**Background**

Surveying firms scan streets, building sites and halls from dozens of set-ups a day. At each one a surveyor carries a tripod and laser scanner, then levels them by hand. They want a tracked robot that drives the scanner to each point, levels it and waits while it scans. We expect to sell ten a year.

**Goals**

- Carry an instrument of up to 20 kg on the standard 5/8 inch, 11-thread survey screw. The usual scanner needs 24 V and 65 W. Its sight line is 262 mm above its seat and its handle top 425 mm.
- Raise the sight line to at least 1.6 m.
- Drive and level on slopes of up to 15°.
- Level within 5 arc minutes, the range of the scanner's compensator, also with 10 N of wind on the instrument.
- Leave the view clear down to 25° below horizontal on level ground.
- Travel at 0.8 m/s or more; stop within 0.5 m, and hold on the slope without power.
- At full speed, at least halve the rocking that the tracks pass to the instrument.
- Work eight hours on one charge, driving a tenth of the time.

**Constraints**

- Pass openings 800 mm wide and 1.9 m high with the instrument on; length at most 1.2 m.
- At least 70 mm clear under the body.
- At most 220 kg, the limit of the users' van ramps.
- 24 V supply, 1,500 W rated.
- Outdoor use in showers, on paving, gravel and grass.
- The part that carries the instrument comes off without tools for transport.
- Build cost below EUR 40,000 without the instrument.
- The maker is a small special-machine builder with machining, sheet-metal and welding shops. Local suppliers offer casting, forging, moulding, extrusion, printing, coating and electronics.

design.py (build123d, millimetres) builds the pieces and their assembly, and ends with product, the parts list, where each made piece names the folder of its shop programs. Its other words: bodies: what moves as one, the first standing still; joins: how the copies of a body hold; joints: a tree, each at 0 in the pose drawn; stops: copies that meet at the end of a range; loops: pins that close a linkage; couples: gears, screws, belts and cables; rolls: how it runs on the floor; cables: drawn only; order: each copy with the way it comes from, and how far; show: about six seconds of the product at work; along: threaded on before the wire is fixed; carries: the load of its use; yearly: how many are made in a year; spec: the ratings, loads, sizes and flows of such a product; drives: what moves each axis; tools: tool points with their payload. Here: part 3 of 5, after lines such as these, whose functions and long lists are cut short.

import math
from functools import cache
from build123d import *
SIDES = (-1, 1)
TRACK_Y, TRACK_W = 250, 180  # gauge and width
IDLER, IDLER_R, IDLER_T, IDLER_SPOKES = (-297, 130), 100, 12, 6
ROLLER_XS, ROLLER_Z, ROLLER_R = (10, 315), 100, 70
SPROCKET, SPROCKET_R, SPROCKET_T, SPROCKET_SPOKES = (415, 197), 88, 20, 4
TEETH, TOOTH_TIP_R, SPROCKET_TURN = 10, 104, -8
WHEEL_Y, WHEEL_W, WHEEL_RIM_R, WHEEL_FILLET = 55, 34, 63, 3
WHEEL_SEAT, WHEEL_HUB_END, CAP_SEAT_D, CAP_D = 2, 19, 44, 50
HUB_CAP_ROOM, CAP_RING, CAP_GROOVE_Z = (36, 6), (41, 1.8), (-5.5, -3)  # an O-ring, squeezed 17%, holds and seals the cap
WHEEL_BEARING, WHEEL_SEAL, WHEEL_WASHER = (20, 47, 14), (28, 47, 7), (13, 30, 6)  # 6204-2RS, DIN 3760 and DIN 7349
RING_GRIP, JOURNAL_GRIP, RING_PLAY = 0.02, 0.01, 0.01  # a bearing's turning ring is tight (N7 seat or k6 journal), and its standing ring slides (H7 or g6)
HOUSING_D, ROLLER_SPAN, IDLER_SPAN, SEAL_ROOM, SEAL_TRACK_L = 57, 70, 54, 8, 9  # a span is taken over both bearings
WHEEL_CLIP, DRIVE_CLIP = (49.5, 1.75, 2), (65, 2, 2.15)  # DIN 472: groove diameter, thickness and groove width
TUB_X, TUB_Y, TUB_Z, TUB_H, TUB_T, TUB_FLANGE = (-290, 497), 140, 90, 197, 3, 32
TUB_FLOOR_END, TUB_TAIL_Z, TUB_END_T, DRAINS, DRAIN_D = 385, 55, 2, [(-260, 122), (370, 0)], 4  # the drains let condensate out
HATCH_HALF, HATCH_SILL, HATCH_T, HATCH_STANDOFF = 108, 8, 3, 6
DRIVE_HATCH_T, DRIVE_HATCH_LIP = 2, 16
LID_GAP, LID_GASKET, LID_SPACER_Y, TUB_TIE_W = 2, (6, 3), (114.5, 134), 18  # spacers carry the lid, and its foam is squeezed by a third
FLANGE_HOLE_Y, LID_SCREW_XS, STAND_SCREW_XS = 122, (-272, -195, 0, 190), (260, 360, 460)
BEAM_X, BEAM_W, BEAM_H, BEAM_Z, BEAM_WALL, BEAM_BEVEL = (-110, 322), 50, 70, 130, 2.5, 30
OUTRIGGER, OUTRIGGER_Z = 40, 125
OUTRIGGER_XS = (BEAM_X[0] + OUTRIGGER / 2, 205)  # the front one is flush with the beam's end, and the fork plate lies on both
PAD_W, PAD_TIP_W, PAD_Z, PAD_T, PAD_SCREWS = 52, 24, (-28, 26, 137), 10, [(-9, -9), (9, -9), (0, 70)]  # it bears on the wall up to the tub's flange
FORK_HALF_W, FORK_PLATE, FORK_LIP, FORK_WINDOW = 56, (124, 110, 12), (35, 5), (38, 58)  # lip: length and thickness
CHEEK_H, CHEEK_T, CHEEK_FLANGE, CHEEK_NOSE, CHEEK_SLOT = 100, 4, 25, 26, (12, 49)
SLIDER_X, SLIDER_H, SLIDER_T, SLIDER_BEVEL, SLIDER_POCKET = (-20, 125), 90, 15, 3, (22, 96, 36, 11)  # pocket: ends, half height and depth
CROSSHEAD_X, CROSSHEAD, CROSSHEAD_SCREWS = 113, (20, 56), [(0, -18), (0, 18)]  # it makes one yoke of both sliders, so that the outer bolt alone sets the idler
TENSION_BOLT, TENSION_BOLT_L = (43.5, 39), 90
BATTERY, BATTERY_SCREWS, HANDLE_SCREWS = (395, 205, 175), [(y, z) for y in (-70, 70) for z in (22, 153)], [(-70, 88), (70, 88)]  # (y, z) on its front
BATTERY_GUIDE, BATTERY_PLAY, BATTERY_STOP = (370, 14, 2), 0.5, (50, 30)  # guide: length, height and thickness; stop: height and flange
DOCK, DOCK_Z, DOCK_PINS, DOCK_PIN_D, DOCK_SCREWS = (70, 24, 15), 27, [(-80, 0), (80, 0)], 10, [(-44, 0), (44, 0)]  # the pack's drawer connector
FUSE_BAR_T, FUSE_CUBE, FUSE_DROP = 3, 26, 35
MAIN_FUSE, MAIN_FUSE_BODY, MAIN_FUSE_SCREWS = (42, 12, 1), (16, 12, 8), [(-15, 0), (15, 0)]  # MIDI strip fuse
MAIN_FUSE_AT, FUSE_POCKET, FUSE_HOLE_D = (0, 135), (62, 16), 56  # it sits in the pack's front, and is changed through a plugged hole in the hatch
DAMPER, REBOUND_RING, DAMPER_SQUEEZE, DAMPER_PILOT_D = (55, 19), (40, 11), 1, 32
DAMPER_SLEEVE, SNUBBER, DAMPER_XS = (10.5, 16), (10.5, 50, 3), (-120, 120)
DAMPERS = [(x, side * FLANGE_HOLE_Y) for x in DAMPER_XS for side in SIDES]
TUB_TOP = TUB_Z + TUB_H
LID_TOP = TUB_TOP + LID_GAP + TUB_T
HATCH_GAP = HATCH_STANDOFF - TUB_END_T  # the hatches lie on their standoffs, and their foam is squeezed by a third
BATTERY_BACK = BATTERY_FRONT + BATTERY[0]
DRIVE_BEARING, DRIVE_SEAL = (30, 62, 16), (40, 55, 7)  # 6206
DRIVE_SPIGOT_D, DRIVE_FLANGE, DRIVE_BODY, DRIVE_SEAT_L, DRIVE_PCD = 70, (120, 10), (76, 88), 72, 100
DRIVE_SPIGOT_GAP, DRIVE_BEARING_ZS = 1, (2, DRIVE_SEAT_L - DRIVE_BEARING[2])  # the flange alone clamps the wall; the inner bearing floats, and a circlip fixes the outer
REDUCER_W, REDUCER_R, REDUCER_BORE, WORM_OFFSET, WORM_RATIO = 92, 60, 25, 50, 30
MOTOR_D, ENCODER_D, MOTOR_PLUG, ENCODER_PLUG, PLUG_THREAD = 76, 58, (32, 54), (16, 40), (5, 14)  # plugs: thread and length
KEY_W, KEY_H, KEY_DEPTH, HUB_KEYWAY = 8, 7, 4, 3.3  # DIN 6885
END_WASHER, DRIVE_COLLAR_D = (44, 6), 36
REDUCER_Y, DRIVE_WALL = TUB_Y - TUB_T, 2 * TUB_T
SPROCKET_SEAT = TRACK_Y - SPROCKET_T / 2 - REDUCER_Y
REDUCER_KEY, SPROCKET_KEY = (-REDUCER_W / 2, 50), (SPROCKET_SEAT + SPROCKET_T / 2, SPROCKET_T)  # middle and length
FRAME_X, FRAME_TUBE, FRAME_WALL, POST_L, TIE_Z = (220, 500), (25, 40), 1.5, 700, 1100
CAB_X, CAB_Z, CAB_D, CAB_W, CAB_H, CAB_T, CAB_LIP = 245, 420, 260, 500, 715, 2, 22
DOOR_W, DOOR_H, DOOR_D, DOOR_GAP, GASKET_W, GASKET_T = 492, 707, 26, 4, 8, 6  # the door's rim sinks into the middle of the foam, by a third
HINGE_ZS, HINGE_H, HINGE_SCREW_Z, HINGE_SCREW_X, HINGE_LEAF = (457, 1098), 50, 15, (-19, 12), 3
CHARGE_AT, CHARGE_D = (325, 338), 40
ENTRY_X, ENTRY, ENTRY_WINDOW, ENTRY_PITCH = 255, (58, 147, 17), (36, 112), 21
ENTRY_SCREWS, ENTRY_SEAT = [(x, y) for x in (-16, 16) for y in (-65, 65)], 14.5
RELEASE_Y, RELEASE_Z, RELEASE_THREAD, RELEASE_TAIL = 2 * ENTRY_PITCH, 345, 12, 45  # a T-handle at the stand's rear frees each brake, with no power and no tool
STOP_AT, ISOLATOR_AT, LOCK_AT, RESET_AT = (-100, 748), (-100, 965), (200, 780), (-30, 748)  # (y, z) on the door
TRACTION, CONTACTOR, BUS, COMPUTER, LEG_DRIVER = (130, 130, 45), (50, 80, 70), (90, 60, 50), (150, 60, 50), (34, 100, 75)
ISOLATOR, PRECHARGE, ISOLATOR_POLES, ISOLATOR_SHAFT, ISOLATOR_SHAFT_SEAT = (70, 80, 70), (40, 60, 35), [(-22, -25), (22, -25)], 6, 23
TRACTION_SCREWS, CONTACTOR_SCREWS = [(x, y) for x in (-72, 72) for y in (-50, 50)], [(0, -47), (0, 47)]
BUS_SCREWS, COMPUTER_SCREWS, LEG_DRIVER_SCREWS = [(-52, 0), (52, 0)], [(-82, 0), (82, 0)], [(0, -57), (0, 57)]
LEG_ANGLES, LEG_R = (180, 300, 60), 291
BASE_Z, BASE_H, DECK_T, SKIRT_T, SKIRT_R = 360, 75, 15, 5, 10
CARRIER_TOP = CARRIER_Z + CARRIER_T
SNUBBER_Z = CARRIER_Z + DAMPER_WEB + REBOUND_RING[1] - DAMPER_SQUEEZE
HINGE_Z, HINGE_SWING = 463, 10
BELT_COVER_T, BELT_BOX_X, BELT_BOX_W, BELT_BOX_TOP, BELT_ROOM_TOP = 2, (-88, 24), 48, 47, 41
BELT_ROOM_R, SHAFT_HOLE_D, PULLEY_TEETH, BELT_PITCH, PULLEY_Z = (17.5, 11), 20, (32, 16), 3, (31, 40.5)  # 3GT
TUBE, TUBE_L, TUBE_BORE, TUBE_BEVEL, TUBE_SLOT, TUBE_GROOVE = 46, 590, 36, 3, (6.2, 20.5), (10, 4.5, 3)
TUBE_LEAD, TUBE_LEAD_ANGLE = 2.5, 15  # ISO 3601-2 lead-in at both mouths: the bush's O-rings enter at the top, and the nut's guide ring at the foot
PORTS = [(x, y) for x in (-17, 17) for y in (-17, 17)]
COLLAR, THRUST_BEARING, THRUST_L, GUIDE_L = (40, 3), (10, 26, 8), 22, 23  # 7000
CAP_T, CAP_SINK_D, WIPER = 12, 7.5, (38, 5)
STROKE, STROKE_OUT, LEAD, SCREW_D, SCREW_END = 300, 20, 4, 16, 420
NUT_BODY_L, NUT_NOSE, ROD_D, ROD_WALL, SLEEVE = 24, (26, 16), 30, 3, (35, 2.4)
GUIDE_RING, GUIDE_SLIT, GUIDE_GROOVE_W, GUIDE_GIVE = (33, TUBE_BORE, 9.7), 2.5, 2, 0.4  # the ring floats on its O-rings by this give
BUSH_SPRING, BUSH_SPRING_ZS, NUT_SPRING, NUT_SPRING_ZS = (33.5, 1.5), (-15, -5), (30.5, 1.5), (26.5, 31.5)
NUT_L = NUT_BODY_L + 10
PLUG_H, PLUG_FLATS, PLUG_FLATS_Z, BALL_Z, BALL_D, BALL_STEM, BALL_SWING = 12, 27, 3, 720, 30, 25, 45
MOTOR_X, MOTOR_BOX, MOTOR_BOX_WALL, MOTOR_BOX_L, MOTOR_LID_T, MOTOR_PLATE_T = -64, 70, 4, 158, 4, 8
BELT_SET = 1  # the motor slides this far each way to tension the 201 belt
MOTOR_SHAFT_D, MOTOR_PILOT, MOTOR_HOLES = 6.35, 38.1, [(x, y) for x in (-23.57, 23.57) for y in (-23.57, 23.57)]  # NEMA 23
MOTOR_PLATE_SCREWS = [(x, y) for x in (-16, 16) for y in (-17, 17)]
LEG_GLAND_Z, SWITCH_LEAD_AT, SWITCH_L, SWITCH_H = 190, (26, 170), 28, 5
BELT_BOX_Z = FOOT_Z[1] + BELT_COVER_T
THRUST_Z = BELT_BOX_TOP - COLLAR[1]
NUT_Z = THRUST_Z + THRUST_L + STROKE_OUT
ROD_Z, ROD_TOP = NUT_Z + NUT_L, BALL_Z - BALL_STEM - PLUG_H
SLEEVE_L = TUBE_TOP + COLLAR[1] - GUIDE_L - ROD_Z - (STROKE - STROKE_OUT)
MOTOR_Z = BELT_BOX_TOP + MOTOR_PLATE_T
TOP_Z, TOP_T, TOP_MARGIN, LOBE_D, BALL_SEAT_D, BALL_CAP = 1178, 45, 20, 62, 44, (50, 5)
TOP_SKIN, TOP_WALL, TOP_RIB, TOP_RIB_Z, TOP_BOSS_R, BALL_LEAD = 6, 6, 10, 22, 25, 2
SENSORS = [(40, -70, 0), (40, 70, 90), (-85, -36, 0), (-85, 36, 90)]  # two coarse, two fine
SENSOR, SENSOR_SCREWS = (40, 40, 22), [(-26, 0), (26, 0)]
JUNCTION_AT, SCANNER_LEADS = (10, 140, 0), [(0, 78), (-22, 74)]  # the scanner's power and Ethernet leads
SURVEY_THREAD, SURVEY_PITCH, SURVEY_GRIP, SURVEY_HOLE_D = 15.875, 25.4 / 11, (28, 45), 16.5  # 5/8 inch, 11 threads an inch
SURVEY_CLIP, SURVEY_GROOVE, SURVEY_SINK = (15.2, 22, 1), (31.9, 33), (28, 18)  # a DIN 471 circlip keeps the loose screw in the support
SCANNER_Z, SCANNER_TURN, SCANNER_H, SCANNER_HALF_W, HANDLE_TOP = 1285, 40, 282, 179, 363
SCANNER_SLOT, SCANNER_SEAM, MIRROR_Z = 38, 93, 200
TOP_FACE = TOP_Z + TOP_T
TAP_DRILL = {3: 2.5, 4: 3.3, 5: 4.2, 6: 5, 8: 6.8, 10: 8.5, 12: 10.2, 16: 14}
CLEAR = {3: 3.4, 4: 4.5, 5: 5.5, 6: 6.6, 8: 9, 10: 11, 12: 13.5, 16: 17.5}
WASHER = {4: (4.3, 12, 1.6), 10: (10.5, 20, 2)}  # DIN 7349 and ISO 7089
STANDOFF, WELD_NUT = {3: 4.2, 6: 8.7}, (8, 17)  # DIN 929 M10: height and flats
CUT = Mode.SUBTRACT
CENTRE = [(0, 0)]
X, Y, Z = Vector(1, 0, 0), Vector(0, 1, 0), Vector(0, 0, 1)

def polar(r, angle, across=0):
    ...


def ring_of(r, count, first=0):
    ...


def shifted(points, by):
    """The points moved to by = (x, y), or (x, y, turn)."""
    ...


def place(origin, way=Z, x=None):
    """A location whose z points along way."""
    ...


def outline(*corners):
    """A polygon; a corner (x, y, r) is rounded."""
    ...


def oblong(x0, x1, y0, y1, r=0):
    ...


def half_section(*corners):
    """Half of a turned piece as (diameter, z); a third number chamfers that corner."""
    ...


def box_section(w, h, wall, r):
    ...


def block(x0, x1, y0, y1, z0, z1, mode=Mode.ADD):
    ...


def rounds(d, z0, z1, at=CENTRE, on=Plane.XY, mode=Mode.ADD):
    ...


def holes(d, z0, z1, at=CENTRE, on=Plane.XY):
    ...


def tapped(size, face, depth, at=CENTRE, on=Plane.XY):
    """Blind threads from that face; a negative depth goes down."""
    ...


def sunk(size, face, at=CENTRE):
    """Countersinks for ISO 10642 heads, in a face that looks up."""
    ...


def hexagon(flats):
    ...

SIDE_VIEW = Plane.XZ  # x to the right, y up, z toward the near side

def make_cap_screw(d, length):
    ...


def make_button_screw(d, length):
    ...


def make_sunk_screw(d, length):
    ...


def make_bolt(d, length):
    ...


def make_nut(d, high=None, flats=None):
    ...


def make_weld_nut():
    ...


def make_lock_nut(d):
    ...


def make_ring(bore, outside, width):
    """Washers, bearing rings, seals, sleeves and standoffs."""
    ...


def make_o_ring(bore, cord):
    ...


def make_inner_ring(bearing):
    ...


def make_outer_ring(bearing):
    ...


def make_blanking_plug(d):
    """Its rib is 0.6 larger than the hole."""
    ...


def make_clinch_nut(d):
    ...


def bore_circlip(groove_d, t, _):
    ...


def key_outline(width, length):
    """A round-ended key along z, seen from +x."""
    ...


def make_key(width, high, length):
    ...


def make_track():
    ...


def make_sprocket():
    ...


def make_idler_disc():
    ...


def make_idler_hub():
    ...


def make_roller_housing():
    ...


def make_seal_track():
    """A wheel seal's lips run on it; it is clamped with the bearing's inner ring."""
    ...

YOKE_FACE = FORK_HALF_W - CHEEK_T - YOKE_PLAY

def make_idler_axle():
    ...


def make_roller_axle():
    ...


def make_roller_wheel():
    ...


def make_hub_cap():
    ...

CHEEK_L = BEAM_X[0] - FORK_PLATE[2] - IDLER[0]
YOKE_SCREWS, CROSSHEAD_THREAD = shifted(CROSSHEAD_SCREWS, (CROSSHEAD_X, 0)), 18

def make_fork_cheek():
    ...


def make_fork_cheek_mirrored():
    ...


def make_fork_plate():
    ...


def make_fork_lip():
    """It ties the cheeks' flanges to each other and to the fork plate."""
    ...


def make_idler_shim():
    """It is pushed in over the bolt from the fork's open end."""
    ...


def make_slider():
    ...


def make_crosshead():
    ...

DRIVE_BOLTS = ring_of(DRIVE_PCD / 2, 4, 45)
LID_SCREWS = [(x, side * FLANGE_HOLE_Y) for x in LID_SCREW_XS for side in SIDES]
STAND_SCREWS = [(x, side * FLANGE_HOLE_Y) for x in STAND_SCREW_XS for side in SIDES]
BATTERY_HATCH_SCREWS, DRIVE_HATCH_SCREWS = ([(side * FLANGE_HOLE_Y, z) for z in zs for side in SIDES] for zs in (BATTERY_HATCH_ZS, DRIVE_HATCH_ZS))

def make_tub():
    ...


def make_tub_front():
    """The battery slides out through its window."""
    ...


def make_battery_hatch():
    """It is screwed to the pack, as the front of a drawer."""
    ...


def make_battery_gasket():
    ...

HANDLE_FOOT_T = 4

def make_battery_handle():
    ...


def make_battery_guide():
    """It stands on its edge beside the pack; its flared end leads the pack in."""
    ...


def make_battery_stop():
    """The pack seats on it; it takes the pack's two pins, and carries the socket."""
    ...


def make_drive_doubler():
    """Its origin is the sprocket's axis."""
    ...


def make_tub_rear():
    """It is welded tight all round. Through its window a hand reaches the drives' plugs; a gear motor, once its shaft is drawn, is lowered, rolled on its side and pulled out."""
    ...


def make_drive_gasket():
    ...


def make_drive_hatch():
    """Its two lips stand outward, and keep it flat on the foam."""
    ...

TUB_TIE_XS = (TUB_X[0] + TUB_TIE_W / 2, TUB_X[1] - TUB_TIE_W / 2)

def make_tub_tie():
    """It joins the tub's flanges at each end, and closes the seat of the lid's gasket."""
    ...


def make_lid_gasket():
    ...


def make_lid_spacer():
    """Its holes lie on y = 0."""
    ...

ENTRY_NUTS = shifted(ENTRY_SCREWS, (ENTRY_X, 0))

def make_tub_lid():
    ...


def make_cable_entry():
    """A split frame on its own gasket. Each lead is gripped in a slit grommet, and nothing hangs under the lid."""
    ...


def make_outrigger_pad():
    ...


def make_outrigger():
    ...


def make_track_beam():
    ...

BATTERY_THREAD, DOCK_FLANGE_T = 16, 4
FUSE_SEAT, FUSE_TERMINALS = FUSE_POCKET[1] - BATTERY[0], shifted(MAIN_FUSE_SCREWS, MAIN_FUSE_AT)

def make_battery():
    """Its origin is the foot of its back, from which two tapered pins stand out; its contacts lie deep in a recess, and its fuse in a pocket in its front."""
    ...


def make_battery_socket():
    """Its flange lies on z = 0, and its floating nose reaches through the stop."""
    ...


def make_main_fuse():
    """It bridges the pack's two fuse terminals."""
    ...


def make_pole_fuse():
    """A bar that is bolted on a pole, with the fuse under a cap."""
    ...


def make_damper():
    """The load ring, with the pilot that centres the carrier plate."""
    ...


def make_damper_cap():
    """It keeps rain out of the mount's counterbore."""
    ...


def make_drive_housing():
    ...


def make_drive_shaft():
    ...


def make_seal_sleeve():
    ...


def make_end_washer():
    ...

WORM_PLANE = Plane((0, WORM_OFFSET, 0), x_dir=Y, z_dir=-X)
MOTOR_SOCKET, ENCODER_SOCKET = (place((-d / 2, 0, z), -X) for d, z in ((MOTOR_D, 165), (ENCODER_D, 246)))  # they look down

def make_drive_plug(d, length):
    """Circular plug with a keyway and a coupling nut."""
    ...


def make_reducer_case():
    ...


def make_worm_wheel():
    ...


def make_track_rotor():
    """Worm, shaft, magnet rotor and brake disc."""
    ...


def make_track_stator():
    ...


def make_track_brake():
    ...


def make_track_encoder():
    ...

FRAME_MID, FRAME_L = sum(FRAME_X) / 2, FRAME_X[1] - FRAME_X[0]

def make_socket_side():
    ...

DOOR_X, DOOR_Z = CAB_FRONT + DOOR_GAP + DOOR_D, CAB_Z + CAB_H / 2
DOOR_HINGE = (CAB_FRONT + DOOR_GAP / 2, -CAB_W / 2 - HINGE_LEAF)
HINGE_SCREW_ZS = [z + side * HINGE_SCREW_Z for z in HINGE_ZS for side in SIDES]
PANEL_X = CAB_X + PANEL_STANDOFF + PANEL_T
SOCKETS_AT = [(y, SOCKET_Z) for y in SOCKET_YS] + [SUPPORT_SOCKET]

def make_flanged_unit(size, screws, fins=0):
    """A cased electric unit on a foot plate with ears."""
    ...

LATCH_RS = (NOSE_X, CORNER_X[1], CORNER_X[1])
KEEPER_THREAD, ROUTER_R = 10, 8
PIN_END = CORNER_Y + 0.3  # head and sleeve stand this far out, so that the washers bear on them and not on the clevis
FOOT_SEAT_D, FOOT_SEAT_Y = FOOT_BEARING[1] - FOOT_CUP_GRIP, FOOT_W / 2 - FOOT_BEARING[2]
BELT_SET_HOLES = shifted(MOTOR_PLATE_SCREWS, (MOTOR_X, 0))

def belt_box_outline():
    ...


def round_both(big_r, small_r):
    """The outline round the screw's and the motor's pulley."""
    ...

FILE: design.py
@cache
def make_belt_cover():
    with BuildPart() as cover:
        extrude(belt_box_outline(), BELT_COVER_T)
        holes(CLEAR[4], 0, BELT_COVER_T, PORTS)
        with BuildSketch(), Locations(*BELT_SET_HOLES):
            SlotCenterToCenter(2 * BELT_SET, CLEAR[4])
        extrude(amount=BELT_COVER_T, mode=CUT)
    return cover.part


@cache
def make_belt_housing():
    with BuildPart() as housing:
        extrude(Pos(0, 0, BELT_BOX_Z) * belt_box_outline(), BELT_BOX_TOP - BELT_BOX_Z)
        extrude(Pos(0, 0, BELT_BOX_Z) * round_both(*BELT_ROOM_R), BELT_ROOM_TOP - BELT_BOX_Z, dir=Z, mode=CUT)
        holes(SHAFT_HOLE_D, BELT_BOX_Z, BELT_BOX_TOP, [(0, 0), (MOTOR_X, 0)])
        holes(COLLAR[0], THRUST_Z, BELT_BOX_TOP)
        holes(CLEAR[4], BELT_BOX_Z, BELT_BOX_TOP, PORTS)
        holes(CLEAR[4] + 2 * BELT_SET, BELT_BOX_Z, BELT_BOX_TOP, BELT_SET_HOLES)
    return housing.part


@cache
def make_thrust_housing():
    seat, fit, bore = 2 * THRUST_BEARING[2], TUBE_BORE - 0.2, THRUST_BEARING[1] - RING_GRIP / 2
    with BuildPart() as housing:
        revolve(half_section((bore, 0, 0.5), (COLLAR[0] - 0.06, 0, 0.3), (COLLAR[0] - 0.06, COLLAR[1]), (fit, COLLAR[1]), (fit, THRUST_L, 1),
                             (SHAFT_HOLE_D, THRUST_L), (SHAFT_HOLE_D, seat), (bore, seat)), Axis.Z)
    return housing.part


GROOVE_LIP = 0.6


def tube_corners():
    """The leg profile's outside: bevelled corners, and two sensor grooves in each face."""
    half, (middle, w, deep) = TUBE / 2, TUBE_GROOVE
    face = [(half, TUBE_BEVEL - half)]
    for y in (-middle, middle):
        flank = [(half, w / 2 - GROOVE_LIP), (half - 1.2, w / 2 - GROOVE_LIP), (half - 1.2, w / 2), (half - deep, w / 2)]
        face += [(x, y + side * off) for side in SIDES for x, off in flank[::-side]]
    return [p for k in range(4) for p in shifted(face + [(half, half - TUBE_BEVEL)], (0, 0, 90 * k))]


def tube_bore(d=TUBE_BORE):
    with BuildSketch() as bore:
        Circle(d / 2)
        Rectangle(TUBE_SLOT[1], TUBE_SLOT[0], align=(Align.MIN, Align.CENTER))
    return bore.sketch


PORT_THREAD = 14


@cache
def make_leg_tube():
    mouth = TUBE_BORE + 2 * TUBE_LEAD * math.tan(math.radians(TUBE_LEAD_ANGLE))
    with BuildPart() as tube:
        extrude(outline(*tube_corners()), TUBE_L)
        extrude(tube_bore(), TUBE_L, mode=CUT)
        for end, inward in ((0, TUBE_LEAD), (TUBE_L, TUBE_L - TUBE_LEAD)):
            revolve(half_section((0, end), (mouth, end), (TUBE_BORE, inward), (0, inward)), Axis.Z, mode=CUT)
        holes(TAP_DRILL[4], 0, TUBE_L, PORTS)
        holes(4, 0, PORT_THREAD, PORTS)
        holes(4, TUBE_L - PORT_THREAD, TUBE_L, PORTS)
    return tube.part


def spring_grooves(ring, zs):
    for z in zs:
        low, high = z - GUIDE_GROOVE_W / 2, z + GUIDE_GROOVE_W / 2
        revolve(half_section((ring[0], low), (COLLAR[0], low), (COLLAR[0], high), (ring[0], high)), Axis.Z, mode=CUT)


@cache
def make_guide_bush():
    """It is drawn closed on the rod."""
    fit, low = TUBE_BORE - 0.2, COLLAR[1] - GUIDE_L
    with BuildPart() as bush:
        revolve(half_section((ROD_D, COLLAR[1]), (COLLAR[0] - 0.1, COLLAR[1]), (COLLAR[0] - 0.1, 0), (fit, 0), (fit, low, 0.5), (ROD_D, low, 0.5)), Axis.Z)
        spring_grooves(BUSH_SPRING, BUSH_SPRING_ZS)
        block(-COLLAR[0], 0, -GUIDE_SLIT / 2, GUIDE_SLIT / 2, low, COLLAR[1], CUT)
    return bush.part


CAP_SCREW_SEAT = 7

@cache
def make_tube_cap():
    half = TUBE / 2
    with BuildPart() as cap:
        extrude(oblong(-half, half, -half, half, 5), CAP_T)
        holes(ROD_D + 1, 0, CAP_T)
        holes(COLLAR[0], 0, COLLAR[1])
        holes(WIPER[0], CAP_T - WIPER[1], CAP_T)
        holes(CLEAR[4], 0, CAP_T, PORTS)
        holes(CAP_SINK_D, CAP_SCREW_SEAT, CAP_T, PORTS)
    return cap.part


SCREW_SHOULDER, SCREW_TIP = THRUST_Z + 2 * THRUST_BEARING[2], BELT_BOX_Z + 0.5


@cache
def make_lead_screw():
    with BuildPart() as screw:
        revolve(half_section((0, SCREW_TIP), (8, SCREW_TIP, 0.5), (8, THRUST_Z + 0.5), (THRUST_BEARING[0], THRUST_Z + 0.5), (THRUST_BEARING[0], SCREW_SHOULDER),
                             (14, SCREW_SHOULDER), (14, SCREW_SHOULDER + 2), (SCREW_D, SCREW_SHOULDER + 3), (SCREW_D, SCREW_END, 2), (0, SCREW_END)), Axis.Z)
        block(3.5, 4, -4, 4, SCREW_TIP, THRUST_Z, CUT)
    return screw.part


GUIDE_KEY, MAGNET, MAGNET_R = (6, 6, 18), (6, 3), 14.4
MAGNET_SEAT = Plane((0, 0, NUT_BODY_L / 2), x_dir=Z, z_dir=(-TUBE_GROOVE[0], TUBE / 2, 0)).offset(MAGNET_R)


@cache
def make_lead_nut():
    """With a seat for the guide ring, and pockets for the guide key and for the magnet that works the limit switches."""
    body, seat = TUBE_BORE - 0.3, GUIDE_RING[0] - GUIDE_GIVE
    with BuildPart() as nut:
        revolve(half_section((SCREW_D + 0.1, 0), (body, 0, 0.5), (body, NUT_BODY_L), (seat, NUT_BODY_L), (seat, NUT_L, 0.5), (NUT_NOSE[0], NUT_L),
                             (NUT_NOSE[0], NUT_L + NUT_NOSE[1], 1), (SCREW_D + 0.1, NUT_L + NUT_NOSE[1])), Axis.Z)
        spring_grooves(NUT_SPRING, NUT_SPRING_ZS)
        extrude(Pos(TUBE_SLOT[1] - 0.3 - GUIDE_KEY[1], 0, NUT_BODY_L / 2) * key_outline(GUIDE_KEY[0], GUIDE_KEY[2]), GUIDE_KEY[1], mode=CUT)
        holes(MAGNET[0] + 0.1, 0, 2 * MAGNET[1], on=MAGNET_SEAT)
    return nut.part


ROD_L, ROD_THREAD, ROD_RELIEF = ROD_TOP - ROD_Z, 18, 3.15
ROD_RELIEF_D, PLUG_RELIEF_D = NUT_NOSE[0] + 0.4, NUT_NOSE[0] - 2.4


@cache
def make_rod():
    end = [(ROD_D, 0, 1), (NUT_NOSE[0], 0), (NUT_NOSE[0], ROD_THREAD), (ROD_RELIEF_D, ROD_THREAD), (ROD_RELIEF_D, ROD_THREAD + ROD_RELIEF),
           (ROD_D - 2 * ROD_WALL, ROD_THREAD + ROD_RELIEF)]
    with BuildPart() as rod:
        revolve(half_section(*end, *[(p[0], ROD_L - p[1], *p[2:]) for p in end[::-1]]), Axis.Z)
    return rod.part


@cache
def make_stop_sleeve():
    with BuildPart() as sleeve:
        rounds(SLEEVE[0], 0, SLEEVE_L)
        holes(SLEEVE[0] - 2 * SLEEVE[1], 0, SLEEVE_L)
    return sleeve.part


@cache
def make_rod_plug():
    d, length = NUT_NOSE
    with BuildPart() as plug:
        revolve(half_section((12, -length), (d, -length, 1), (d, -ROD_RELIEF), (PLUG_RELIEF_D, -ROD_RELIEF), (PLUG_RELIEF_D, 0), (ROD_D, 0), (ROD_D, PLUG_H, 1), (12, PLUG_H)), Axis.Z)
        for side in SIDES:
            block(side * PLUG_FLATS / 2, side * ROD_D, -ROD_D, ROD_D, PLUG_FLATS_Z, PLUG_H, CUT)
    return plug.part


def pulley_r(teeth):
    """Over the teeth of a 3GT pulley."""
    return teeth * BELT_PITCH / (2 * math.pi) - 0.38


PULLEY_SCREW_Z, MOTOR_FLAT, MOTOR_PULLEY_D = BELT_BOX_TOP - 2, MOTOR_SHAFT_D / 2 - 0.5, 17


def make_pulley(teeth, bore, hub_d, hub_top, on_motor=False):
    """Its bore has a flat. The motor's has a set screw, and a flange that keeps the belt on."""
    with BuildPart() as pulley:
        rounds(2 * pulley_r(teeth), *PULLEY_Z)
        holes(1.7, *PULLEY_Z, ring_of(pulley_r(teeth) - 0.3, teeth))
        rounds(hub_d, PULLEY_Z[1], hub_top)
        holes(bore, PULLEY_Z[0], hub_top)
        block(bore / 2 - 0.5, bore / 2 + 0.5, -bore / 3, bore / 3, PULLEY_Z[0], hub_top)
        if on_motor:
            rounds(hub_d, PULLEY_Z[0] - 1, PULLEY_Z[0])
            holes(bore + 1, PULLEY_Z[0] - 1, PULLEY_Z[0])
            holes(3, 0, hub_d, [(0, PULLEY_SCREW_Z)], Plane.YZ)
    return pulley.part


@cache
def make_leg_belt():
    big, small = (pulley_r(n) for n in PULLEY_TEETH)
    with BuildPart() as belt:
        extrude(round_both(big + 1.3, small + 1.3), 9, dir=Z)
        extrude(round_both(big, small), 9, dir=Z, mode=CUT)
    return belt.part


MOTOR_PLATE = MOTOR_BOX - 2 * MOTOR_BOX_WALL - 0.4
MOTOR_SEAT_D, MOTOR_PILOT_DEPTH, BOX_SCREW_THREAD = MOTOR_PILOT + 0.1, 2, 7


@cache
def make_motor_plate():
    half = MOTOR_PLATE / 2
    with BuildPart() as plate:
        extrude(oblong(-half, half, -half, half, 3), MOTOR_PLATE_T)
        holes(SHAFT_HOLE_D, 0, MOTOR_PLATE_T)
        holes(MOTOR_SEAT_D, MOTOR_PLATE_T - MOTOR_PILOT_DEPTH, MOTOR_PLATE_T)
        holes(4, 0, MOTOR_PLATE_T, MOTOR_HOLES + MOTOR_PLATE_SCREWS)
        for side in SIDES:
            tapped(3, side * half, -side * BOX_SCREW_THREAD, [(0, MOTOR_PLATE_T / 2)], SIDE_VIEW)
    return plate.part


@cache
def make_leg_stator():
    half = 28.2
    with BuildPart() as motor:
        extrude(oblong(-half, half, -half, half, 3), 76)
        for x, y in MOTOR_HOLES:
            block(math.copysign(19, x), math.copysign(half, x), math.copysign(19, y), math.copysign(half, y), 5, 76, CUT)
        rounds(MOTOR_PILOT, -1.6, 0)
        rounds(50, 76, 98)
        holes(5, 0, 5, MOTOR_HOLES)
        holes(31, 12, 66)
        holes(MOTOR_SHAFT_D + 0.1, -1.6, 92)
    return motor.part


@cache
def make_leg_rotor():
    with BuildPart() as rotor:
        rounds(MOTOR_SHAFT_D, PULLEY_Z[0] - MOTOR_Z, 90)
        rounds(30, 12.1, 65.9)
        block(MOTOR_FLAT, 4, -4, 4, PULLEY_Z[0] - MOTOR_Z, -4, CUT)
    return rotor.part


MOTOR_BOX_CORNER, SWITCH_LEAD_D = 6, 6


@cache
def make_motor_box():
    half = MOTOR_BOX / 2
    with BuildPart() as box:
        extrude(box_section(MOTOR_BOX, MOTOR_BOX, MOTOR_BOX_WALL, MOTOR_BOX_CORNER), MOTOR_BOX_L)
        holes(CLEAR[3], -half, half, [(0, MOTOR_PLATE_T / 2)], SIDE_VIEW)
        holes(20, -half, MOTOR_BOX_WALL - half, [(0, LEG_GLAND_Z - BELT_BOX_TOP)], Plane.YZ)
        holes(SWITCH_LEAD_D, half - MOTOR_BOX_WALL, half, [(SWITCH_LEAD_AT[0], SWITCH_LEAD_AT[1] - BELT_BOX_TOP)], Plane.YZ)
    return box.part


@cache
def make_motor_lid():
    half = MOTOR_BOX / 2
    with BuildPart() as lid:
        extrude(oblong(-half, half, -half, half, MOTOR_BOX_CORNER), MOTOR_LID_T)
    return lid.part


SWITCH_ZS = [NUT_Z - STROKE_OUT + NUT_BODY_L / 2 + z for z in (2, STROKE - 2)]


@cache
def make_limit_switch():
    """Its set screw draws its foot against the lips of the groove."""
    _, w, deep = TUBE_GROOVE
    with BuildPart() as switch:
        half = [(w / 2 - 0.1, 0.2 - deep), (w / 2 - 0.1, -1.2), (1.5, -1.2), (1.5, 0.2), (5, 0.2), (5, SWITCH_H)]
        extrude(outline(*half, *[(-x, y) for x, y in half[::-1]]), SWITCH_L / 2, both=True)
        holes(3, -SWITCH_H, deep, on=SIDE_VIEW)
    return switch.part


BALL_FLANGE_Z = TOP_Z - HINGE_Z - BALL_Z
BALL_SEAT_TOP = BALL_FLANGE_Z + TOP_T - 1


@cache
def make_ball_socket():
    """It slips into the support, and the cap's screw clamps its flange."""
    fit = BALL_SEAT_D - 0.2
    with BuildPart() as socket:
        revolve(half_section((38, BALL_FLANGE_Z - 4), (52, BALL_FLANGE_Z - 4, 1), (52, BALL_FLANGE_Z), (fit, BALL_FLANGE_Z), (fit, BALL_SEAT_TOP, 4),
                             (0, BALL_SEAT_TOP), (0, -6), (25, -6)), Axis.Z)
        Sphere(BALL_D / 2 + 0.03, mode=CUT)
        holes(6, BALL_SEAT_TOP - 19, BALL_SEAT_TOP)
    return socket.part


@cache
def make_ball_stud():
    with BuildPart() as stud:
        Sphere(BALL_D / 2)
        revolve(half_section((0, 0), (10.5, 0), (10.5, 4 - BALL_STEM), (17, 2 - BALL_STEM), (17, -BALL_STEM), (12, -BALL_STEM), (12, -BALL_STEM - 20, 1), (0, -BALL_STEM - 20)), Axis.Z)
    return stud.part


@cache
def make_ball_cap():
    d, t = BALL_CAP
    with BuildPart() as cap:
        revolve(half_section((CLEAR[6], 0), (d, 0), (d, t, 1.5), (CLEAR[6], t)), Axis.Z)
        sunk(6, t)
    return cap.part


# ======== Top support
BALLS = [polar(LEG_R, a) for a in LEG_ANGLES]
TOP_TAPS = [p for at in (*SENSORS, JUNCTION_AT) for p in shifted(SENSOR_SCREWS, at)]
SCANNER_LEAD_D = 12


def top_outline():
    with BuildSketch() as plate:
        add(outline(*BALLS))
        offset(amount=TOP_MARGIN)
        with Locations(*BALLS):
            Circle(LOBE_D / 2)
        fillet([v for v in plate.vertices() if math.hypot(v.X, v.Y) < LEG_R], 12)
    return plate.sketch


def top_pockets(ribs):
    """The room under the support, whole or between its three ribs"""
    inner = LEG_R + 2 * (TOP_MARGIN - TOP_WALL)
    with BuildSketch() as pockets:
        add(outline(*[polar(inner, a) for a in LEG_ANGLES]))
        with PolarLocations(LEG_R + 15, 3, LEG_ANGLES[0]):
            Rectangle(100, 100, mode=CUT)
        if ribs:
            with PolarLocations(LEG_R / 2, 3):
                Rectangle(LEG_R, TOP_RIB, mode=CUT)
            Circle(TOP_BOSS_R, mode=CUT)
        fillet(pockets.vertices(), ROUTER_R)
        if not ribs:
            Circle(TOP_BOSS_R, mode=CUT)
    return pockets.sketch


@cache
def make_top_support():
    with BuildPart() as support:
        extrude(top_outline(), TOP_T, dir=Z)
        extrude(top_pockets(ribs=False), TOP_RIB_Z, dir=Z, mode=CUT)
        extrude(top_pockets(ribs=True), TOP_T - TOP_SKIN, dir=Z, mode=CUT)
        holes(BALL_SEAT_D, 0, TOP_T, BALLS)
        with Locations(*[(x, y, BALL_LEAD / 2) for x, y in BALLS]):
            Cone(BALL_SEAT_D / 2 + BALL_LEAD, BALL_SEAT_D / 2, BALL_LEAD, mode=CUT)
        holes(SURVEY_HOLE_D, 0, TOP_T)
        holes(*SURVEY_SINK, TOP_T)
        holes(4, TOP_T - TOP_SKIN, TOP_T, TOP_TAPS)
        holes(SCANNER_LEAD_D, TOP_T - TOP_SKIN, TOP_T, SCANNER_LEADS)
    return support.part


SURVEY_NECK, SURVEY_NECK_L, SURVEY_TIP = (12, TOP_T - 3), 5, TOP_T + 11


@cache
def make_instrument_screw():
    d, length = SURVEY_GRIP
    with BuildPart() as screw:
        revolve(half_section((0, -length), (d, -length, 2), (d, 0, 1), (SURVEY_THREAD, 0), (SURVEY_THREAD, SURVEY_NECK[1] - SURVEY_NECK_L), (SURVEY_NECK[0], SURVEY_NECK[1] - SURVEY_NECK_L),
                             SURVEY_NECK, (SURVEY_THREAD, SURVEY_NECK[1]), (SURVEY_THREAD, SURVEY_TIP, 1.5), (0, SURVEY_TIP)), Axis.Z)
        revolve(half_section(*[(across, z) for across, ends in ((SURVEY_CLIP[0], SURVEY_GROOVE), (d, SURVEY_GROOVE[::-1])) for z in ends]), Axis.Z, mode=CUT)
    return screw.part


# ======== Scanner with its tribrach. z = 0 is the underside of its head, y the mirror's axis, the display looks to -y
FOOT_SCREWS = ring_of(45, 3, 305)


def three_cornered(r):
    return outline(*[(*p, r) for p in ring_of(45 + 2 * r, 3, 305)])


@cache
def make_tribrach_plate():
    with BuildPart() as plate:
        extrude(three_cornered(14), 6)
        rounds(34, 6, 13)
        rounds(10, 6, 22, FOOT_SCREWS)
        rounds(24, 9, 17, FOOT_SCREWS)
        holes(SURVEY_THREAD, 0, 13)
    return plate.part


@cache
def make_tribrach_body():
    with BuildPart() as body:
        extrude(three_cornered(13), 16)
        rounds(88, 0, 25)
        rounds(18, 40, 58, [(0, 12)], Plane.YZ)
        chamfer(body.faces().sort_by(Axis.Z)[-1].edges(), 2)
    return body.part


@cache
def make_scanner_base():
    with BuildPart() as base:
        revolve(half_section((0, -15), (96, -15), (108, -8), (108, -0.1), (60, -0.1), (60, 20), (70, 20), (70, 26), (0, 26)), Axis.Z)
    return base.part


def scanner_section(y, foot, top, z0, z1, corner=9):
    """The head's bell-shaped outline at y: half its depth at foot and top."""
    with BuildSketch() as section:
        with BuildLine():
            waist = foot - 0.2 * (foot - top)
            ThreePointArc((foot, z0), (waist, (z0 + z1) / 2), (top, z1))
            Line((top, z1), (-top, z1))
            ThreePointArc((-top, z1), (-waist, (z0 + z1) / 2), (-foot, z0))
            Line((-foot, z0), (foot, z0))
        make_face()
        fillet(section.vertices(), corner)
    return SIDE_VIEW.offset(-y) * section.sketch


@cache
def make_scanner_frame():
    full = lambda y: scanner_section(y, 116, 80, 0, SCANNER_H)
    with BuildPart() as frame:
        for side in SIDES:
            loft([full(side * SCANNER_SEAM), full(side * (SCANNER_SLOT + 18)), scanner_section(side * SCANNER_SLOT, 100, 62, 0, SCANNER_H - 6)], ruled=True)
        extrude(SIDE_VIEW * outline((-90, 0), (90, 0), (90, 25), (25, 135, 15), (-25, 135, 15), (-90, 25)), SCANNER_SLOT, both=True)
        holes(60.1, 0, 20)
        holes(70.2, 19.9, 26.1)
        holes(30.1, -SCANNER_SLOT, -SCANNER_SLOT - 30, [(0, MIRROR_Z)], SIDE_VIEW)
        holes(40.2, -SCANNER_SLOT - 19.9, -SCANNER_SLOT - 30.1, [(0, MIRROR_Z)], SIDE_VIEW)
        holes(56, SCANNER_SLOT, SCANNER_SLOT + 4, [(0, MIRROR_Z)], SIDE_VIEW)
        flank = Plane((-88, SCANNER_SLOT + 26, 223), x_dir=Y, z_dir=-X)
        holes(8, 0, 12, on=flank)
        screw_heads(0, CENTRE, flank)
    return frame.part


SCANNER_FACE = SIDE_VIEW.offset(SCANNER_HALF_W)
DISPLAY, KNOB_AT, BUTTONS_AT = (-22, 44, 47, 103), (-58, 66), [(66, 100), (66, 55)]
TONGUE_SCREW, STYLUS_SLOT = (0, 125), (-14, 8, 28, 32)


def tongue_outline():
    with BuildSketch() as tongue:
        with BuildLine():
            Spline((19, SCANNER_H - 15), (16, 190), (0, 132), (-16, 190), (-19, SCANNER_H - 15))
            Line((-19, SCANNER_H - 15), (19, SCANNER_H - 15))
        make_face()
    return tongue.sketch


def screw_heads(seat, at, on, high=3):
    rounds(5.5, seat, seat + high, at, on)
    for x, y in at:
        extrude(on.offset(seat + high) * Pos(x, y) * hexagon(2.5), -high / 2, mode=CUT)


def scanner_cover():
    with BuildPart() as cover:
        loft([scanner_section(-SCANNER_SEAM, 116, 80, 0, SCANNER_H), scanner_section(-SCANNER_SEAM - 10, 114, 78, 0, SCANNER_H),
              scanner_section(5 - SCANNER_HALF_W, 100, 68, 8, SCANNER_H - 9), scanner_section(-SCANNER_HALF_W, 92, 61, 16, SCANNER_H - 14)], ruled=True)
        scoops = [(side * x, z) for side in SIDES for x, z in ((103, 118), (88, 222))] + [(x, 7) for x in (-70, 0, 70)]
        holes(12, -62, 0, scoops, SCANNER_FACE)
        screw_heads(-62, scoops, SCANNER_FACE)
        holes(7, -2, 0, [TONGUE_SCREW], SCANNER_FACE)
        screw_heads(-2, [TONGUE_SCREW], SCANNER_FACE, 1.8)
        extrude(SCANNER_FACE * tongue_outline(), 2, dir=Y, mode=CUT)
    return cover.part


@cache
def make_display_cover():
    x0, x1, z0, z1 = DISPLAY
    with BuildPart() as cover:
        add(scanner_cover())
        extrude(SCANNER_FACE * oblong(*DISPLAY, 2), -3, mode=CUT)
        extrude(SCANNER_FACE * oblong(x0 - 4, x1 + 16, z1 + 7, z1 + 10, 1), 3)
        rounds(14, 0, 2, BUTTONS_AT, SCANNER_FACE)
        extrude(SCANNER_FACE * oblong(76, 80, 73, 87, 1.5), -4, mode=CUT)
        extrude(SCANNER_FACE * oblong(*STYLUS_SLOT, 1.5), -3, mode=CUT)
        extrude(SCANNER_FACE * oblong(-82, -34, 30, 116, 3), -0.8, mode=CUT)
    return cover.part


@cache
def make_battery_cover():
    with BuildPart() as cover:
        add(scanner_cover())
        extrude(SCANNER_FACE * oblong(-82, -34, 30, 116, 3), -0.8, mode=CUT)
    return cover.part


@cache
def make_scanner_tongue():
    with BuildPart() as tongue:
        extrude(SCANNER_FACE.offset(0.5) * tongue_outline(), 2.5, dir=Y)
    return tongue.part


@cache
def make_scanner_display():
    with BuildPart() as glass:
        extrude(SCANNER_FACE.offset(-3) * oblong(*DISPLAY, 2), 2)
    return glass.part


@cache
def make_scanner_knob():
    with BuildPart() as knob:
        rounds(21, -0.8, 4, [KNOB_AT], SCANNER_FACE)
        extrude(SCANNER_FACE.offset(4) * Pos(*KNOB_AT) * oblong(-10, 10, -2, 2, 1), 4)
    return knob.part


@cache
def make_scanner_handle():
    arch = outline((-90, SCANNER_H), (-72, HANDLE_TOP, 32), (72, HANDLE_TOP, 32), (90, SCANNER_H), (60, SCANNER_H), (54, HANDLE_TOP - 17, 18), (-54, HANDLE_TOP - 17, 18), (-60, SCANNER_H))
    with BuildPart() as handle:
        extrude(Plane.YZ * arch, 20, both=True)
        extrude(SIDE_VIEW * outline((-20, SCANNER_H), (20, SCANNER_H), (14, HANDLE_TOP + 1, 7), (-14, HANDLE_TOP + 1, 7)), 100, both=True, mode=Mode.INTERSECT)
    return handle.part


@cache
def make_scanner_mirror():
    with BuildPart() as mirror_drum:
        rounds(84, 2 - SCANNER_SLOT, SCANNER_SLOT - 0.1)
        extrude(Plane.XZ * outline((-43, -37), (43, -37), (43, 30), (-43, -36)), 43, both=True, mode=CUT)
        rounds(30, SCANNER_SLOT - 0.1, SCANNER_SLOT + 20)
        rounds(40, SCANNER_SLOT + 20, SCANNER_SLOT + 30)
    return mirror_drum.part


# ======== Where things stand
def outward(side, x, y, z, turn=0):
    """On a track's side: z points away from the robot's middle; turn is seen from the near side."""
    c, s = polar(1, turn)
    return place((x, side * y, z), side * Y, (c, 0, s))


def side_on(x, y, z):
    return place((x, y, z), -Y)


def down(x, y, z):
    return place((x, y, z), -Z)


def both_ways(centres):
    return [centre * turn for centre in centres for turn in (Pos(), Rot(180, 0, 0))]


def on_door(y, z, lift=0):
    return place((DOOR_X + lift, y, z), X)


def behind_door(y, z):
    return place((DOOR_X - CAB_T, y, z), -X)


def on_panel(y, z, lift=0):
    return place((PANEL_X + lift, y, z), X)


PADS = [outward(side, x, TUB_Y, OUTRIGGER_Z, 90 + 90 * side) for side in SIDES for x in OUTRIGGER_XS]
IDLERS = [outward(side, IDLER[0], TRACK_Y, IDLER[1]) for side in SIDES]
ROLLERS = [outward(side, x, TRACK_Y, ROLLER_Z) for side in SIDES for x in ROLLER_XS]
DRIVES = [outward(side, SPROCKET[0], REDUCER_Y, SPROCKET[1]) for side in SIDES]
SHAFTS = [outward(side, SPROCKET[0], REDUCER_Y, SPROCKET[1], SPROCKET_TURN) for side in SIDES]
GEAR_MOTORS = [side_on(SPROCKET[0], side * (REDUCER_Y - REDUCER_W / 2), SPROCKET[1]) for side in SIDES]
BRAKES = [at * WORM_PLANE.location * Rot(0, 0, -90 * side) for at, side in zip(GEAR_MOTORS, SIDES)]  # each is clocked so that its lever looks inward
RELEASES = [place((FRAME_X[1], side * RELEASE_Y, RELEASE_Z), X) for side in SIDES]
FORK_PLATES = [place((BEAM_X[0] - FORK_PLATE[2] * (side > 0), side * TRACK_Y, IDLER[1]), side * X, side * Y) for side in SIDES]
TENSIONERS = [place((BEAM_X[0], side * (TRACK_Y + TENSION_BOLT[0]), IDLER[1] + TENSION_BOLT[1]), X) for side in SIDES]
WHEEL_ENDS = [(at, span / 2) for centres, span in ((ROLLERS, ROLLER_SPAN), (IDLERS, IDLER_SPAN)) for at in both_ways(centres)]
TENSION_HEAD = IDLER[0] + SLIDER_X[1] + TENSION_BOLT_L - BEAM_X[0]
WHEEL_SEAT_Y = WHEEL_Y + WHEEL_SEAT
CABINET, ROOF_TOP, TIE_X = Pos(CAB_X, 0, CAB_Z), CAB_Z + CAB_H, FRAME_X[0] + FRAME_TUBE[0] / 2
CHARGE = side_on(CHARGE_AT[0], -TUB_Y, CHARGE_AT[1])
SOCKETS = [place((CAB_X, y, z), -X) for y, z in SOCKETS_AT]
TUB_FRONT, TUB_REAR = (place((x, 0, TUB_Z), X) for x in (TUB_X[0] - TUB_END_T, TUB_X[1] + TUB_END_T))
HATCH_FACE = TUB_FRONT * Pos(0, 0, -HATCH_GAP - HATCH_T)
BATTERY_SEAT = Pos(BATTERY_BACK, 0, TUB_Z + TUB_T)
BATTERY_SOCKET = BATTERY_SEAT * place((TUB_T, 0, DOCK_Z), X)
FUSE, CONTROL_FUSE = BATTERY_SEAT * place((FUSE_SEAT, *MAIN_FUSE_AT), -X), on_panel(*ISOLATOR_AT) * Pos(*ISOLATOR_POLES[1], ISOLATOR[2])
LEAF_SCREWS = [[side_on(DOOR_HINGE[0] + x, DOOR_HINGE[1], z) for z in HINGE_SCREW_ZS] for x in HINGE_SCREW_X]
LATCHES = [Rot(0, 0, a) * Pos(r, 0, BASE_Z) for a, r in zip(LEG_ANGLES, LATCH_RS)]
LEGS = [Rot(0, 0, a) * Pos(LEG_R, 0, HINGE_Z) for a in LEG_ANGLES]
PIN_ENDS = [leg * outward(side, 0, PIN_END, 0) for leg in LEGS for side in SIDES]
FOOT_SEATS = [leg * outward(side, 0, FOOT_SEAT_Y, 0) for leg in LEGS for side in SIDES]
SENSOR_PLACES = [Pos(x, y, TOP_FACE - TOP_SKIN) * Rot(0, 0, turn) * Rot(180, 0, 0) for x, y, turn in (*SENSORS, JUNCTION_AT)]
SCANNER = Pos(0, 0, SCANNER_Z) * Rot(0, 0, SCANNER_TURN)

if __name__ == "__main__":
    bearing_w, panel_nut, small_nut = WHEEL_BEARING[2], make_nut(20, 6, 26), make_nut(16, 5, 22)
    inner_ring, outer_ring = make_inner_ring(WHEEL_BEARING), make_outer_ring(WHEEL_BEARING)
    wheel_clip, standoff, contactor = bore_circlip(*WHEEL_CLIP), make_ring(6, STANDOFF[6], HATCH_STANDOFF), make_flanged_unit(CONTACTOR, CONTACTOR_SCREWS)
    leg_driver, sensor = make_flanged_unit(LEG_DRIVER, LEG_DRIVER_SCREWS), make_flanged_unit(SENSOR, SENSOR_SCREWS)
    screw_pulley, motor_pulley = make_pulley(PULLEY_TEETH[0], 8, 14, THRUST_Z), make_pulley(PULLEY_TEETH[1], MOTOR_SHAFT_D, MOTOR_PULLEY_D, BELT_BOX_TOP + 2, on_motor=True)
    assembly = Compound(children=[
        Pos(0, 0, TUB_Z) * make_tub(),  # Tub-1
        TUB_FRONT * make_tub_front(),  # Tub front-1
        *[TUB_FRONT * Pos(y, z, -HATCH_GAP) * standoff for y, z in BATTERY_HATCH_SCREWS],  # Front standoff
        TUB_FRONT * Pos(0, 0, -GASKET_T) * make_battery_gasket(),  # Battery gasket-1
        HATCH_FACE * make_battery_hatch(),  # Battery hatch-1
        *[HATCH_FACE * down(y, z, 0) * make_button_screw(6, 10) for y, z in BATTERY_HATCH_SCREWS],  # Hatch screw
        *[side_on(SPROCKET[0], s * (TUB_Y + TUB_T / 2) + TUB_T / 2, SPROCKET[1]) * make_drive_doubler() for s in SIDES],  # Drive doubler
        Pos(0, 0, TUB_Z) * make_tub_rear(),  # Tub rear-1
        *[TUB_REAR * Pos(y, z, -TUB_END_T) * standoff for y, z in DRIVE_HATCH_SCREWS],  # Rear standoff
        TUB_REAR * make_drive_gasket(),  # Drive gasket-1
        TUB_REAR * Pos(0, 0, HATCH_GAP) * make_drive_hatch(),  # Drive hatch-1
        *[TUB_REAR * Pos(y, z, HATCH_GAP + DRIVE_HATCH_T) * make_button_screw(6, 10) for y, z in DRIVE_HATCH_SCREWS],  # Drive hatch screw
        *[Pos(x, 0, TUB_TOP) * make_tub_tie() for x in TUB_TIE_XS],  # Tub tie
        *[at * make_outrigger_pad() for at in PADS],  # Outrigger pad
        *[at * Pos(0, 0, PAD_T) * make_outrigger() for at in PADS],  # Outrigger
        *[at * down(x, y, -TUB_T) * make_cap_screw(8, 12) for at in PADS for x, y in PAD_SCREWS],  # Outrigger screw
        *[Pos(0, s * TRACK_Y, BEAM_Z) * make_track_beam() for s in SIDES],  # Track beam
        *[at * make_roller_housing() for at in ROLLERS],  # Roller housing
        *[at * make_fork_plate() for at in FORK_PLATES],  # Fork plate
        *[side_on(IDLER[0], s * TRACK_Y - FORK_HALF_W, IDLER[1]) * make_fork_cheek() for s in SIDES],  # Fork cheek
        *[side_on(IDLER[0], s * TRACK_Y + FORK_HALF_W, IDLER[1]) * make_fork_cheek_mirrored() for s in SIDES],  # Fork cheek mirrored
        *[at * Pos(0, 0, CHEEK_H / 2) * make_fork_lip() for at in both_ways([Pos(IDLER[0] + CHEEK_L, s * TRACK_Y, IDLER[1]) for s in SIDES])],  # Fork lip
        *[down(x, y, TUB_TOP - TUB_T) * make_clinch_nut(6) for x, y in LID_SCREWS + STAND_SCREWS],  # Tub clinch nut
        *[down(x, y, TUB_TOP - TUB_T) * make_weld_nut() for x, y in DAMPERS],  # Damper nut
        *[at * Pos(0, 0, ROLLER_SPAN / 2 - bearing_w - WHEEL_CLIP[1]) * wheel_clip for at in both_ways(ROLLERS)],  # Roller circlip
        *[at * Pos(0, 0, ROLLER_SPAN / 2 - bearing_w) * outer_ring for at in both_ways(ROLLERS)],  # Roller bearing outer
        *[at * Pos(0, 0, ROLLER_SPAN / 2 - bearing_w) * inner_ring for at in both_ways(ROLLERS)],  # Roller bearing inner
        *[at * make_roller_axle() for at in ROLLERS],  # Roller axle
        *[at * Pos(0, 0, WHEEL_Y) * make_roller_wheel() for at in both_ways(ROLLERS)],  # Roller wheel
        *[at * Pos(0, 0, WHEEL_SEAT_Y) * make_ring(*WHEEL_WASHER) for at in both_ways(ROLLERS)],  # Roller washer
        *[at * Pos(0, 0, WHEEL_SEAT_Y + WHEEL_WASHER[2]) * make_lock_nut(12) for at in both_ways(ROLLERS)],  # Roller nut
        *[at * Pos(0, 0, WHEEL_Y + WHEEL_HUB_END) * make_hub_cap() for at in both_ways(ROLLERS)],  # Hub cap
        *[at * Pos(0, 0, WHEEL_Y + WHEEL_HUB_END + sum(CAP_GROOVE_Z) / 2) * make_o_ring(*CAP_RING) for at in both_ways(ROLLERS)],  # Hub cap ring
        *[at * Rot(0, 0, 10) * Pos(0, 0, -IDLER_T / 2) * make_idler_disc() for at in IDLERS],  # Idler disc
        *[at * make_idler_hub() for at in IDLERS],  # Idler hub
        *[at * Pos(0, 0, IDLER_SPAN / 2 - bearing_w - WHEEL_CLIP[1]) * wheel_clip for at in both_ways(IDLERS)],  # Idler circlip
        *[at * Pos(0, 0, IDLER_SPAN / 2 - bearing_w) * outer_ring for at in both_ways(IDLERS)],  # Idler bearing outer

        *[at * Pos(0, 0, IDLER_SPAN / 2 - bearing_w) * inner_ring for at in both_ways(IDLERS)],  # Idler bearing inner
        *[at * make_idler_axle() for at in IDLERS],  # Idler axle
        *[at * Pos(0, 0, end + SEAL_ROOM - WHEEL_SEAL[2]) * make_ring(*WHEEL_SEAL) for at, end in WHEEL_ENDS],  # Wheel seal
        *[at * Pos(0, 0, end) * make_seal_track() for at, end in WHEEL_ENDS],  # Seal track
        *[at * Pos(0, 0, YOKE_FACE) * make_slider() for at in both_ways(IDLERS)],  # Slider
        *[at * Pos(CROSSHEAD_X, 0) * make_crosshead() for at in IDLERS],  # Crosshead
        *[at * Pos(x, y, YOKE_FACE) * make_sunk_screw(8, 30) for at in both_ways(IDLERS) for x, y in YOKE_SCREWS],  # Crosshead screw
        *[at * Pos(0, 0, YOKE_FACE) * make_idler_shim() for at in both_ways(IDLERS)],  # Idler shim
        *[at * Pos(0, 0, FORK_HALF_W) * make_ring(*WASHER[10]) for at in both_ways(IDLERS)],  # Idler washer
        *[at * Pos(0, 0, FORK_HALF_W + WASHER[10][2]) * make_bolt(10, 25) for at in both_ways(IDLERS)],  # Idler bolt
        *[at * Pos(0, 0, TENSION_HEAD) * make_bolt(12, TENSION_BOLT_L) for at in TENSIONERS],  # Tension bolt
        *[at * make_nut(12) for at in TENSIONERS],  # Tension nut
        *[at * make_reducer_case() for at in GEAR_MOTORS],  # Reducer case
        *[at * Rot(0, 0, SPROCKET_TURN) * make_worm_wheel() for at in GEAR_MOTORS],  # Worm wheel
        *[at * WORM_PLANE.location * make_track_rotor() for at in GEAR_MOTORS],  # Track motor rotor
        *[at * WORM_PLANE.location * make_track_stator() for at in GEAR_MOTORS],  # Track motor stator
        *[at * make_track_brake() for at in BRAKES],  # Track brake
        *[at * WORM_PLANE.location * make_track_encoder() for at in GEAR_MOTORS],  # Track encoder
        *[at * WORM_PLANE.location * MOTOR_SOCKET * make_drive_plug(*MOTOR_PLUG) for at in GEAR_MOTORS],  # Motor plug
        *[at * WORM_PLANE.location * ENCODER_SOCKET * make_drive_plug(*ENCODER_PLUG) for at in GEAR_MOTORS],  # Encoder plug
        *[at * make_drive_housing() for at in DRIVES],  # Drive housing
        *[at * Pos(x, y, DRIVE_WALL + DRIVE_FLANGE[1]) * make_cap_screw(10, 35) for at in DRIVES for x, y in DRIVE_BOLTS],  # Drive screw
        *[at * Pos(0, 0, z) * make_outer_ring(DRIVE_BEARING) for at in DRIVES for z in DRIVE_BEARING_ZS],  # Drive bearing outer
        *[at * Pos(0, 0, z) * make_inner_ring(DRIVE_BEARING) for at in DRIVES for z in DRIVE_BEARING_ZS],  # Drive bearing inner
        *[at * Pos(0, 0, DRIVE_BEARING_ZS[1] - DRIVE_CLIP[1]) * bore_circlip(*DRIVE_CLIP) for at in DRIVES],  # Drive circlip
        *[at * Pos(0, 0, DRIVE_BODY[1] - 1 - DRIVE_SEAL[2]) * make_ring(*DRIVE_SEAL) for at in DRIVES],  # Shaft seal
        *[at * make_drive_shaft() for at in SHAFTS],  # Drive shaft
        *[at * Pos(REDUCER_BORE / 2 - KEY_DEPTH, 0, REDUCER_KEY[0]) * make_key(KEY_W, KEY_H, REDUCER_KEY[1]) for at in SHAFTS],  # Reducer key
        *[at * Pos(DRIVE_BEARING[0] / 2 - KEY_DEPTH, 0, SPROCKET_KEY[0]) * make_key(KEY_W, KEY_H, SPROCKET_KEY[1]) for at in SHAFTS],  # Sprocket key
        *[at * Pos(0, 0, DRIVE_SEAT_L) * make_seal_sleeve() for at in SHAFTS],  # Seal sleeve
        *[at * Pos(0, 0, SPROCKET_SEAT) * make_sprocket() for at in SHAFTS],  # Sprocket
        *[at * Pos(0, 0, SPROCKET_SEAT + SPROCKET_T) * make_end_washer() for at in SHAFTS],  # End washer
        *[at * Pos(0, 0, SPROCKET_SEAT + SPROCKET_T + END_WASHER[1]) * make_bolt(12, 30) for at in SHAFTS],  # Sprocket bolt
        *[side_on(0, s * TRACK_Y, 0) * make_track() for s in SIDES],  # Track
        *[Pos(TUB_X[0] + 5, s * (BATTERY[1] / 2 + BATTERY_PLAY), TUB_Z + TUB_T + BATTERY_GUIDE[1] / 2) * Rot(90 - 90 * s, 0, 0) * make_battery_guide() for s in SIDES],  # Battery guide
        BATTERY_SEAT * make_battery_stop(),  # Battery stop-1
        BATTERY_SOCKET * make_battery_socket(),  # Battery socket-1
        *[BATTERY_SOCKET * Pos(y, z, DOCK_FLANGE_T) * make_cap_screw(4, 8) for y, z in DOCK_SCREWS],  # Battery socket screw
        BATTERY_SEAT * make_battery(),  # Battery-1
        HATCH_FACE * down(0, TUB_T + HANDLE_SCREWS[0][1], 0) * make_battery_handle(),  # Battery handle-1
        *[HATCH_FACE * down(y, TUB_T + z, -lift) * make_button_screw(6, 16) for at, lift in ((BATTERY_SCREWS, 0), (HANDLE_SCREWS, HANDLE_FOOT_T)) for y, z in at],  # Battery screw
        FUSE * make_main_fuse(),  # Main fuse-1
        *[FUSE * Pos(x, y, MAIN_FUSE[2]) * make_cap_screw(5, 10) for x, y in MAIN_FUSE_SCREWS],  # Main fuse screw
        HATCH_FACE * down(MAIN_FUSE_AT[0], TUB_T + MAIN_FUSE_AT[1], 0) * make_blanking_plug(FUSE_HOLE_D),  # Hatch plug-1
        CONTROL_FUSE * make_pole_fuse(),  # Control fuse-1
        CONTROL_FUSE * Pos(0, 0, FUSE_BAR_T) * make_bolt(8, 12),  # Fuse screw-1
        Pos(0, 0, TUB_TOP) * make_lid_gasket(),  # Lid gasket-1
        *[Pos(0, s * FLANGE_HOLE_Y, TUB_TOP + LID_GAP / 2) * Rot(90 - 90 * s, 0, 0) * make_lid_spacer() for s in SIDES],  # Lid spacer
        Pos(0, 0, TUB_TOP + LID_GAP) * make_tub_lid(),  # Tub lid-1
        *[down(x, y, LID_TOP - TUB_T) * make_clinch_nut(5) for x, y in ENTRY_NUTS],  # Lid clinch nut
        Pos(ENTRY_X, 0, LID_TOP) * make_cable_entry(),  # Cable entry-1
        *[Pos(x, y, LID_TOP + ENTRY_SEAT) * make_cap_screw(5, 20) for x, y in ENTRY_NUTS],  # Cable entry screw
        *[Pos(x, y, LID_TOP) * make_button_screw(6, 16) for x, y in LID_SCREWS],  # Lid screw
        *[Pos(x, y, LID_TOP) * make_damper() for x, y in DAMPERS],  # Damper
        *[Pos(x, y, LID_TOP) * make_ring(*DAMPER_SLEEVE, SNUBBER_Z - LID_TOP) for x, y in DAMPERS],  # Damper sleeve
        *[Pos(x, y, SNUBBER_Z - REBOUND_RING[1]) * make_ring(DAMPER_SLEEVE[1], *REBOUND_RING) for x, y in DAMPERS],  # Rebound ring
        *[Pos(x, y, SNUBBER_Z) * make_ring(*SNUBBER) for x, y in DAMPERS],  # Snubbing washer
        *[Pos(x, y, SNUBBER_Z + SNUBBER[2]) * make_bolt(10, 60) for x, y in DAMPERS],  # Damper bolt
        *[Pos(x, y, CARRIER_TOP) * make_damper_cap() for x, y in DAMPERS],  # Damper cap
        Pos(FRAME_MID, -TUB_Y, LID_TOP) * make_socket_side(),  # Socket side-1
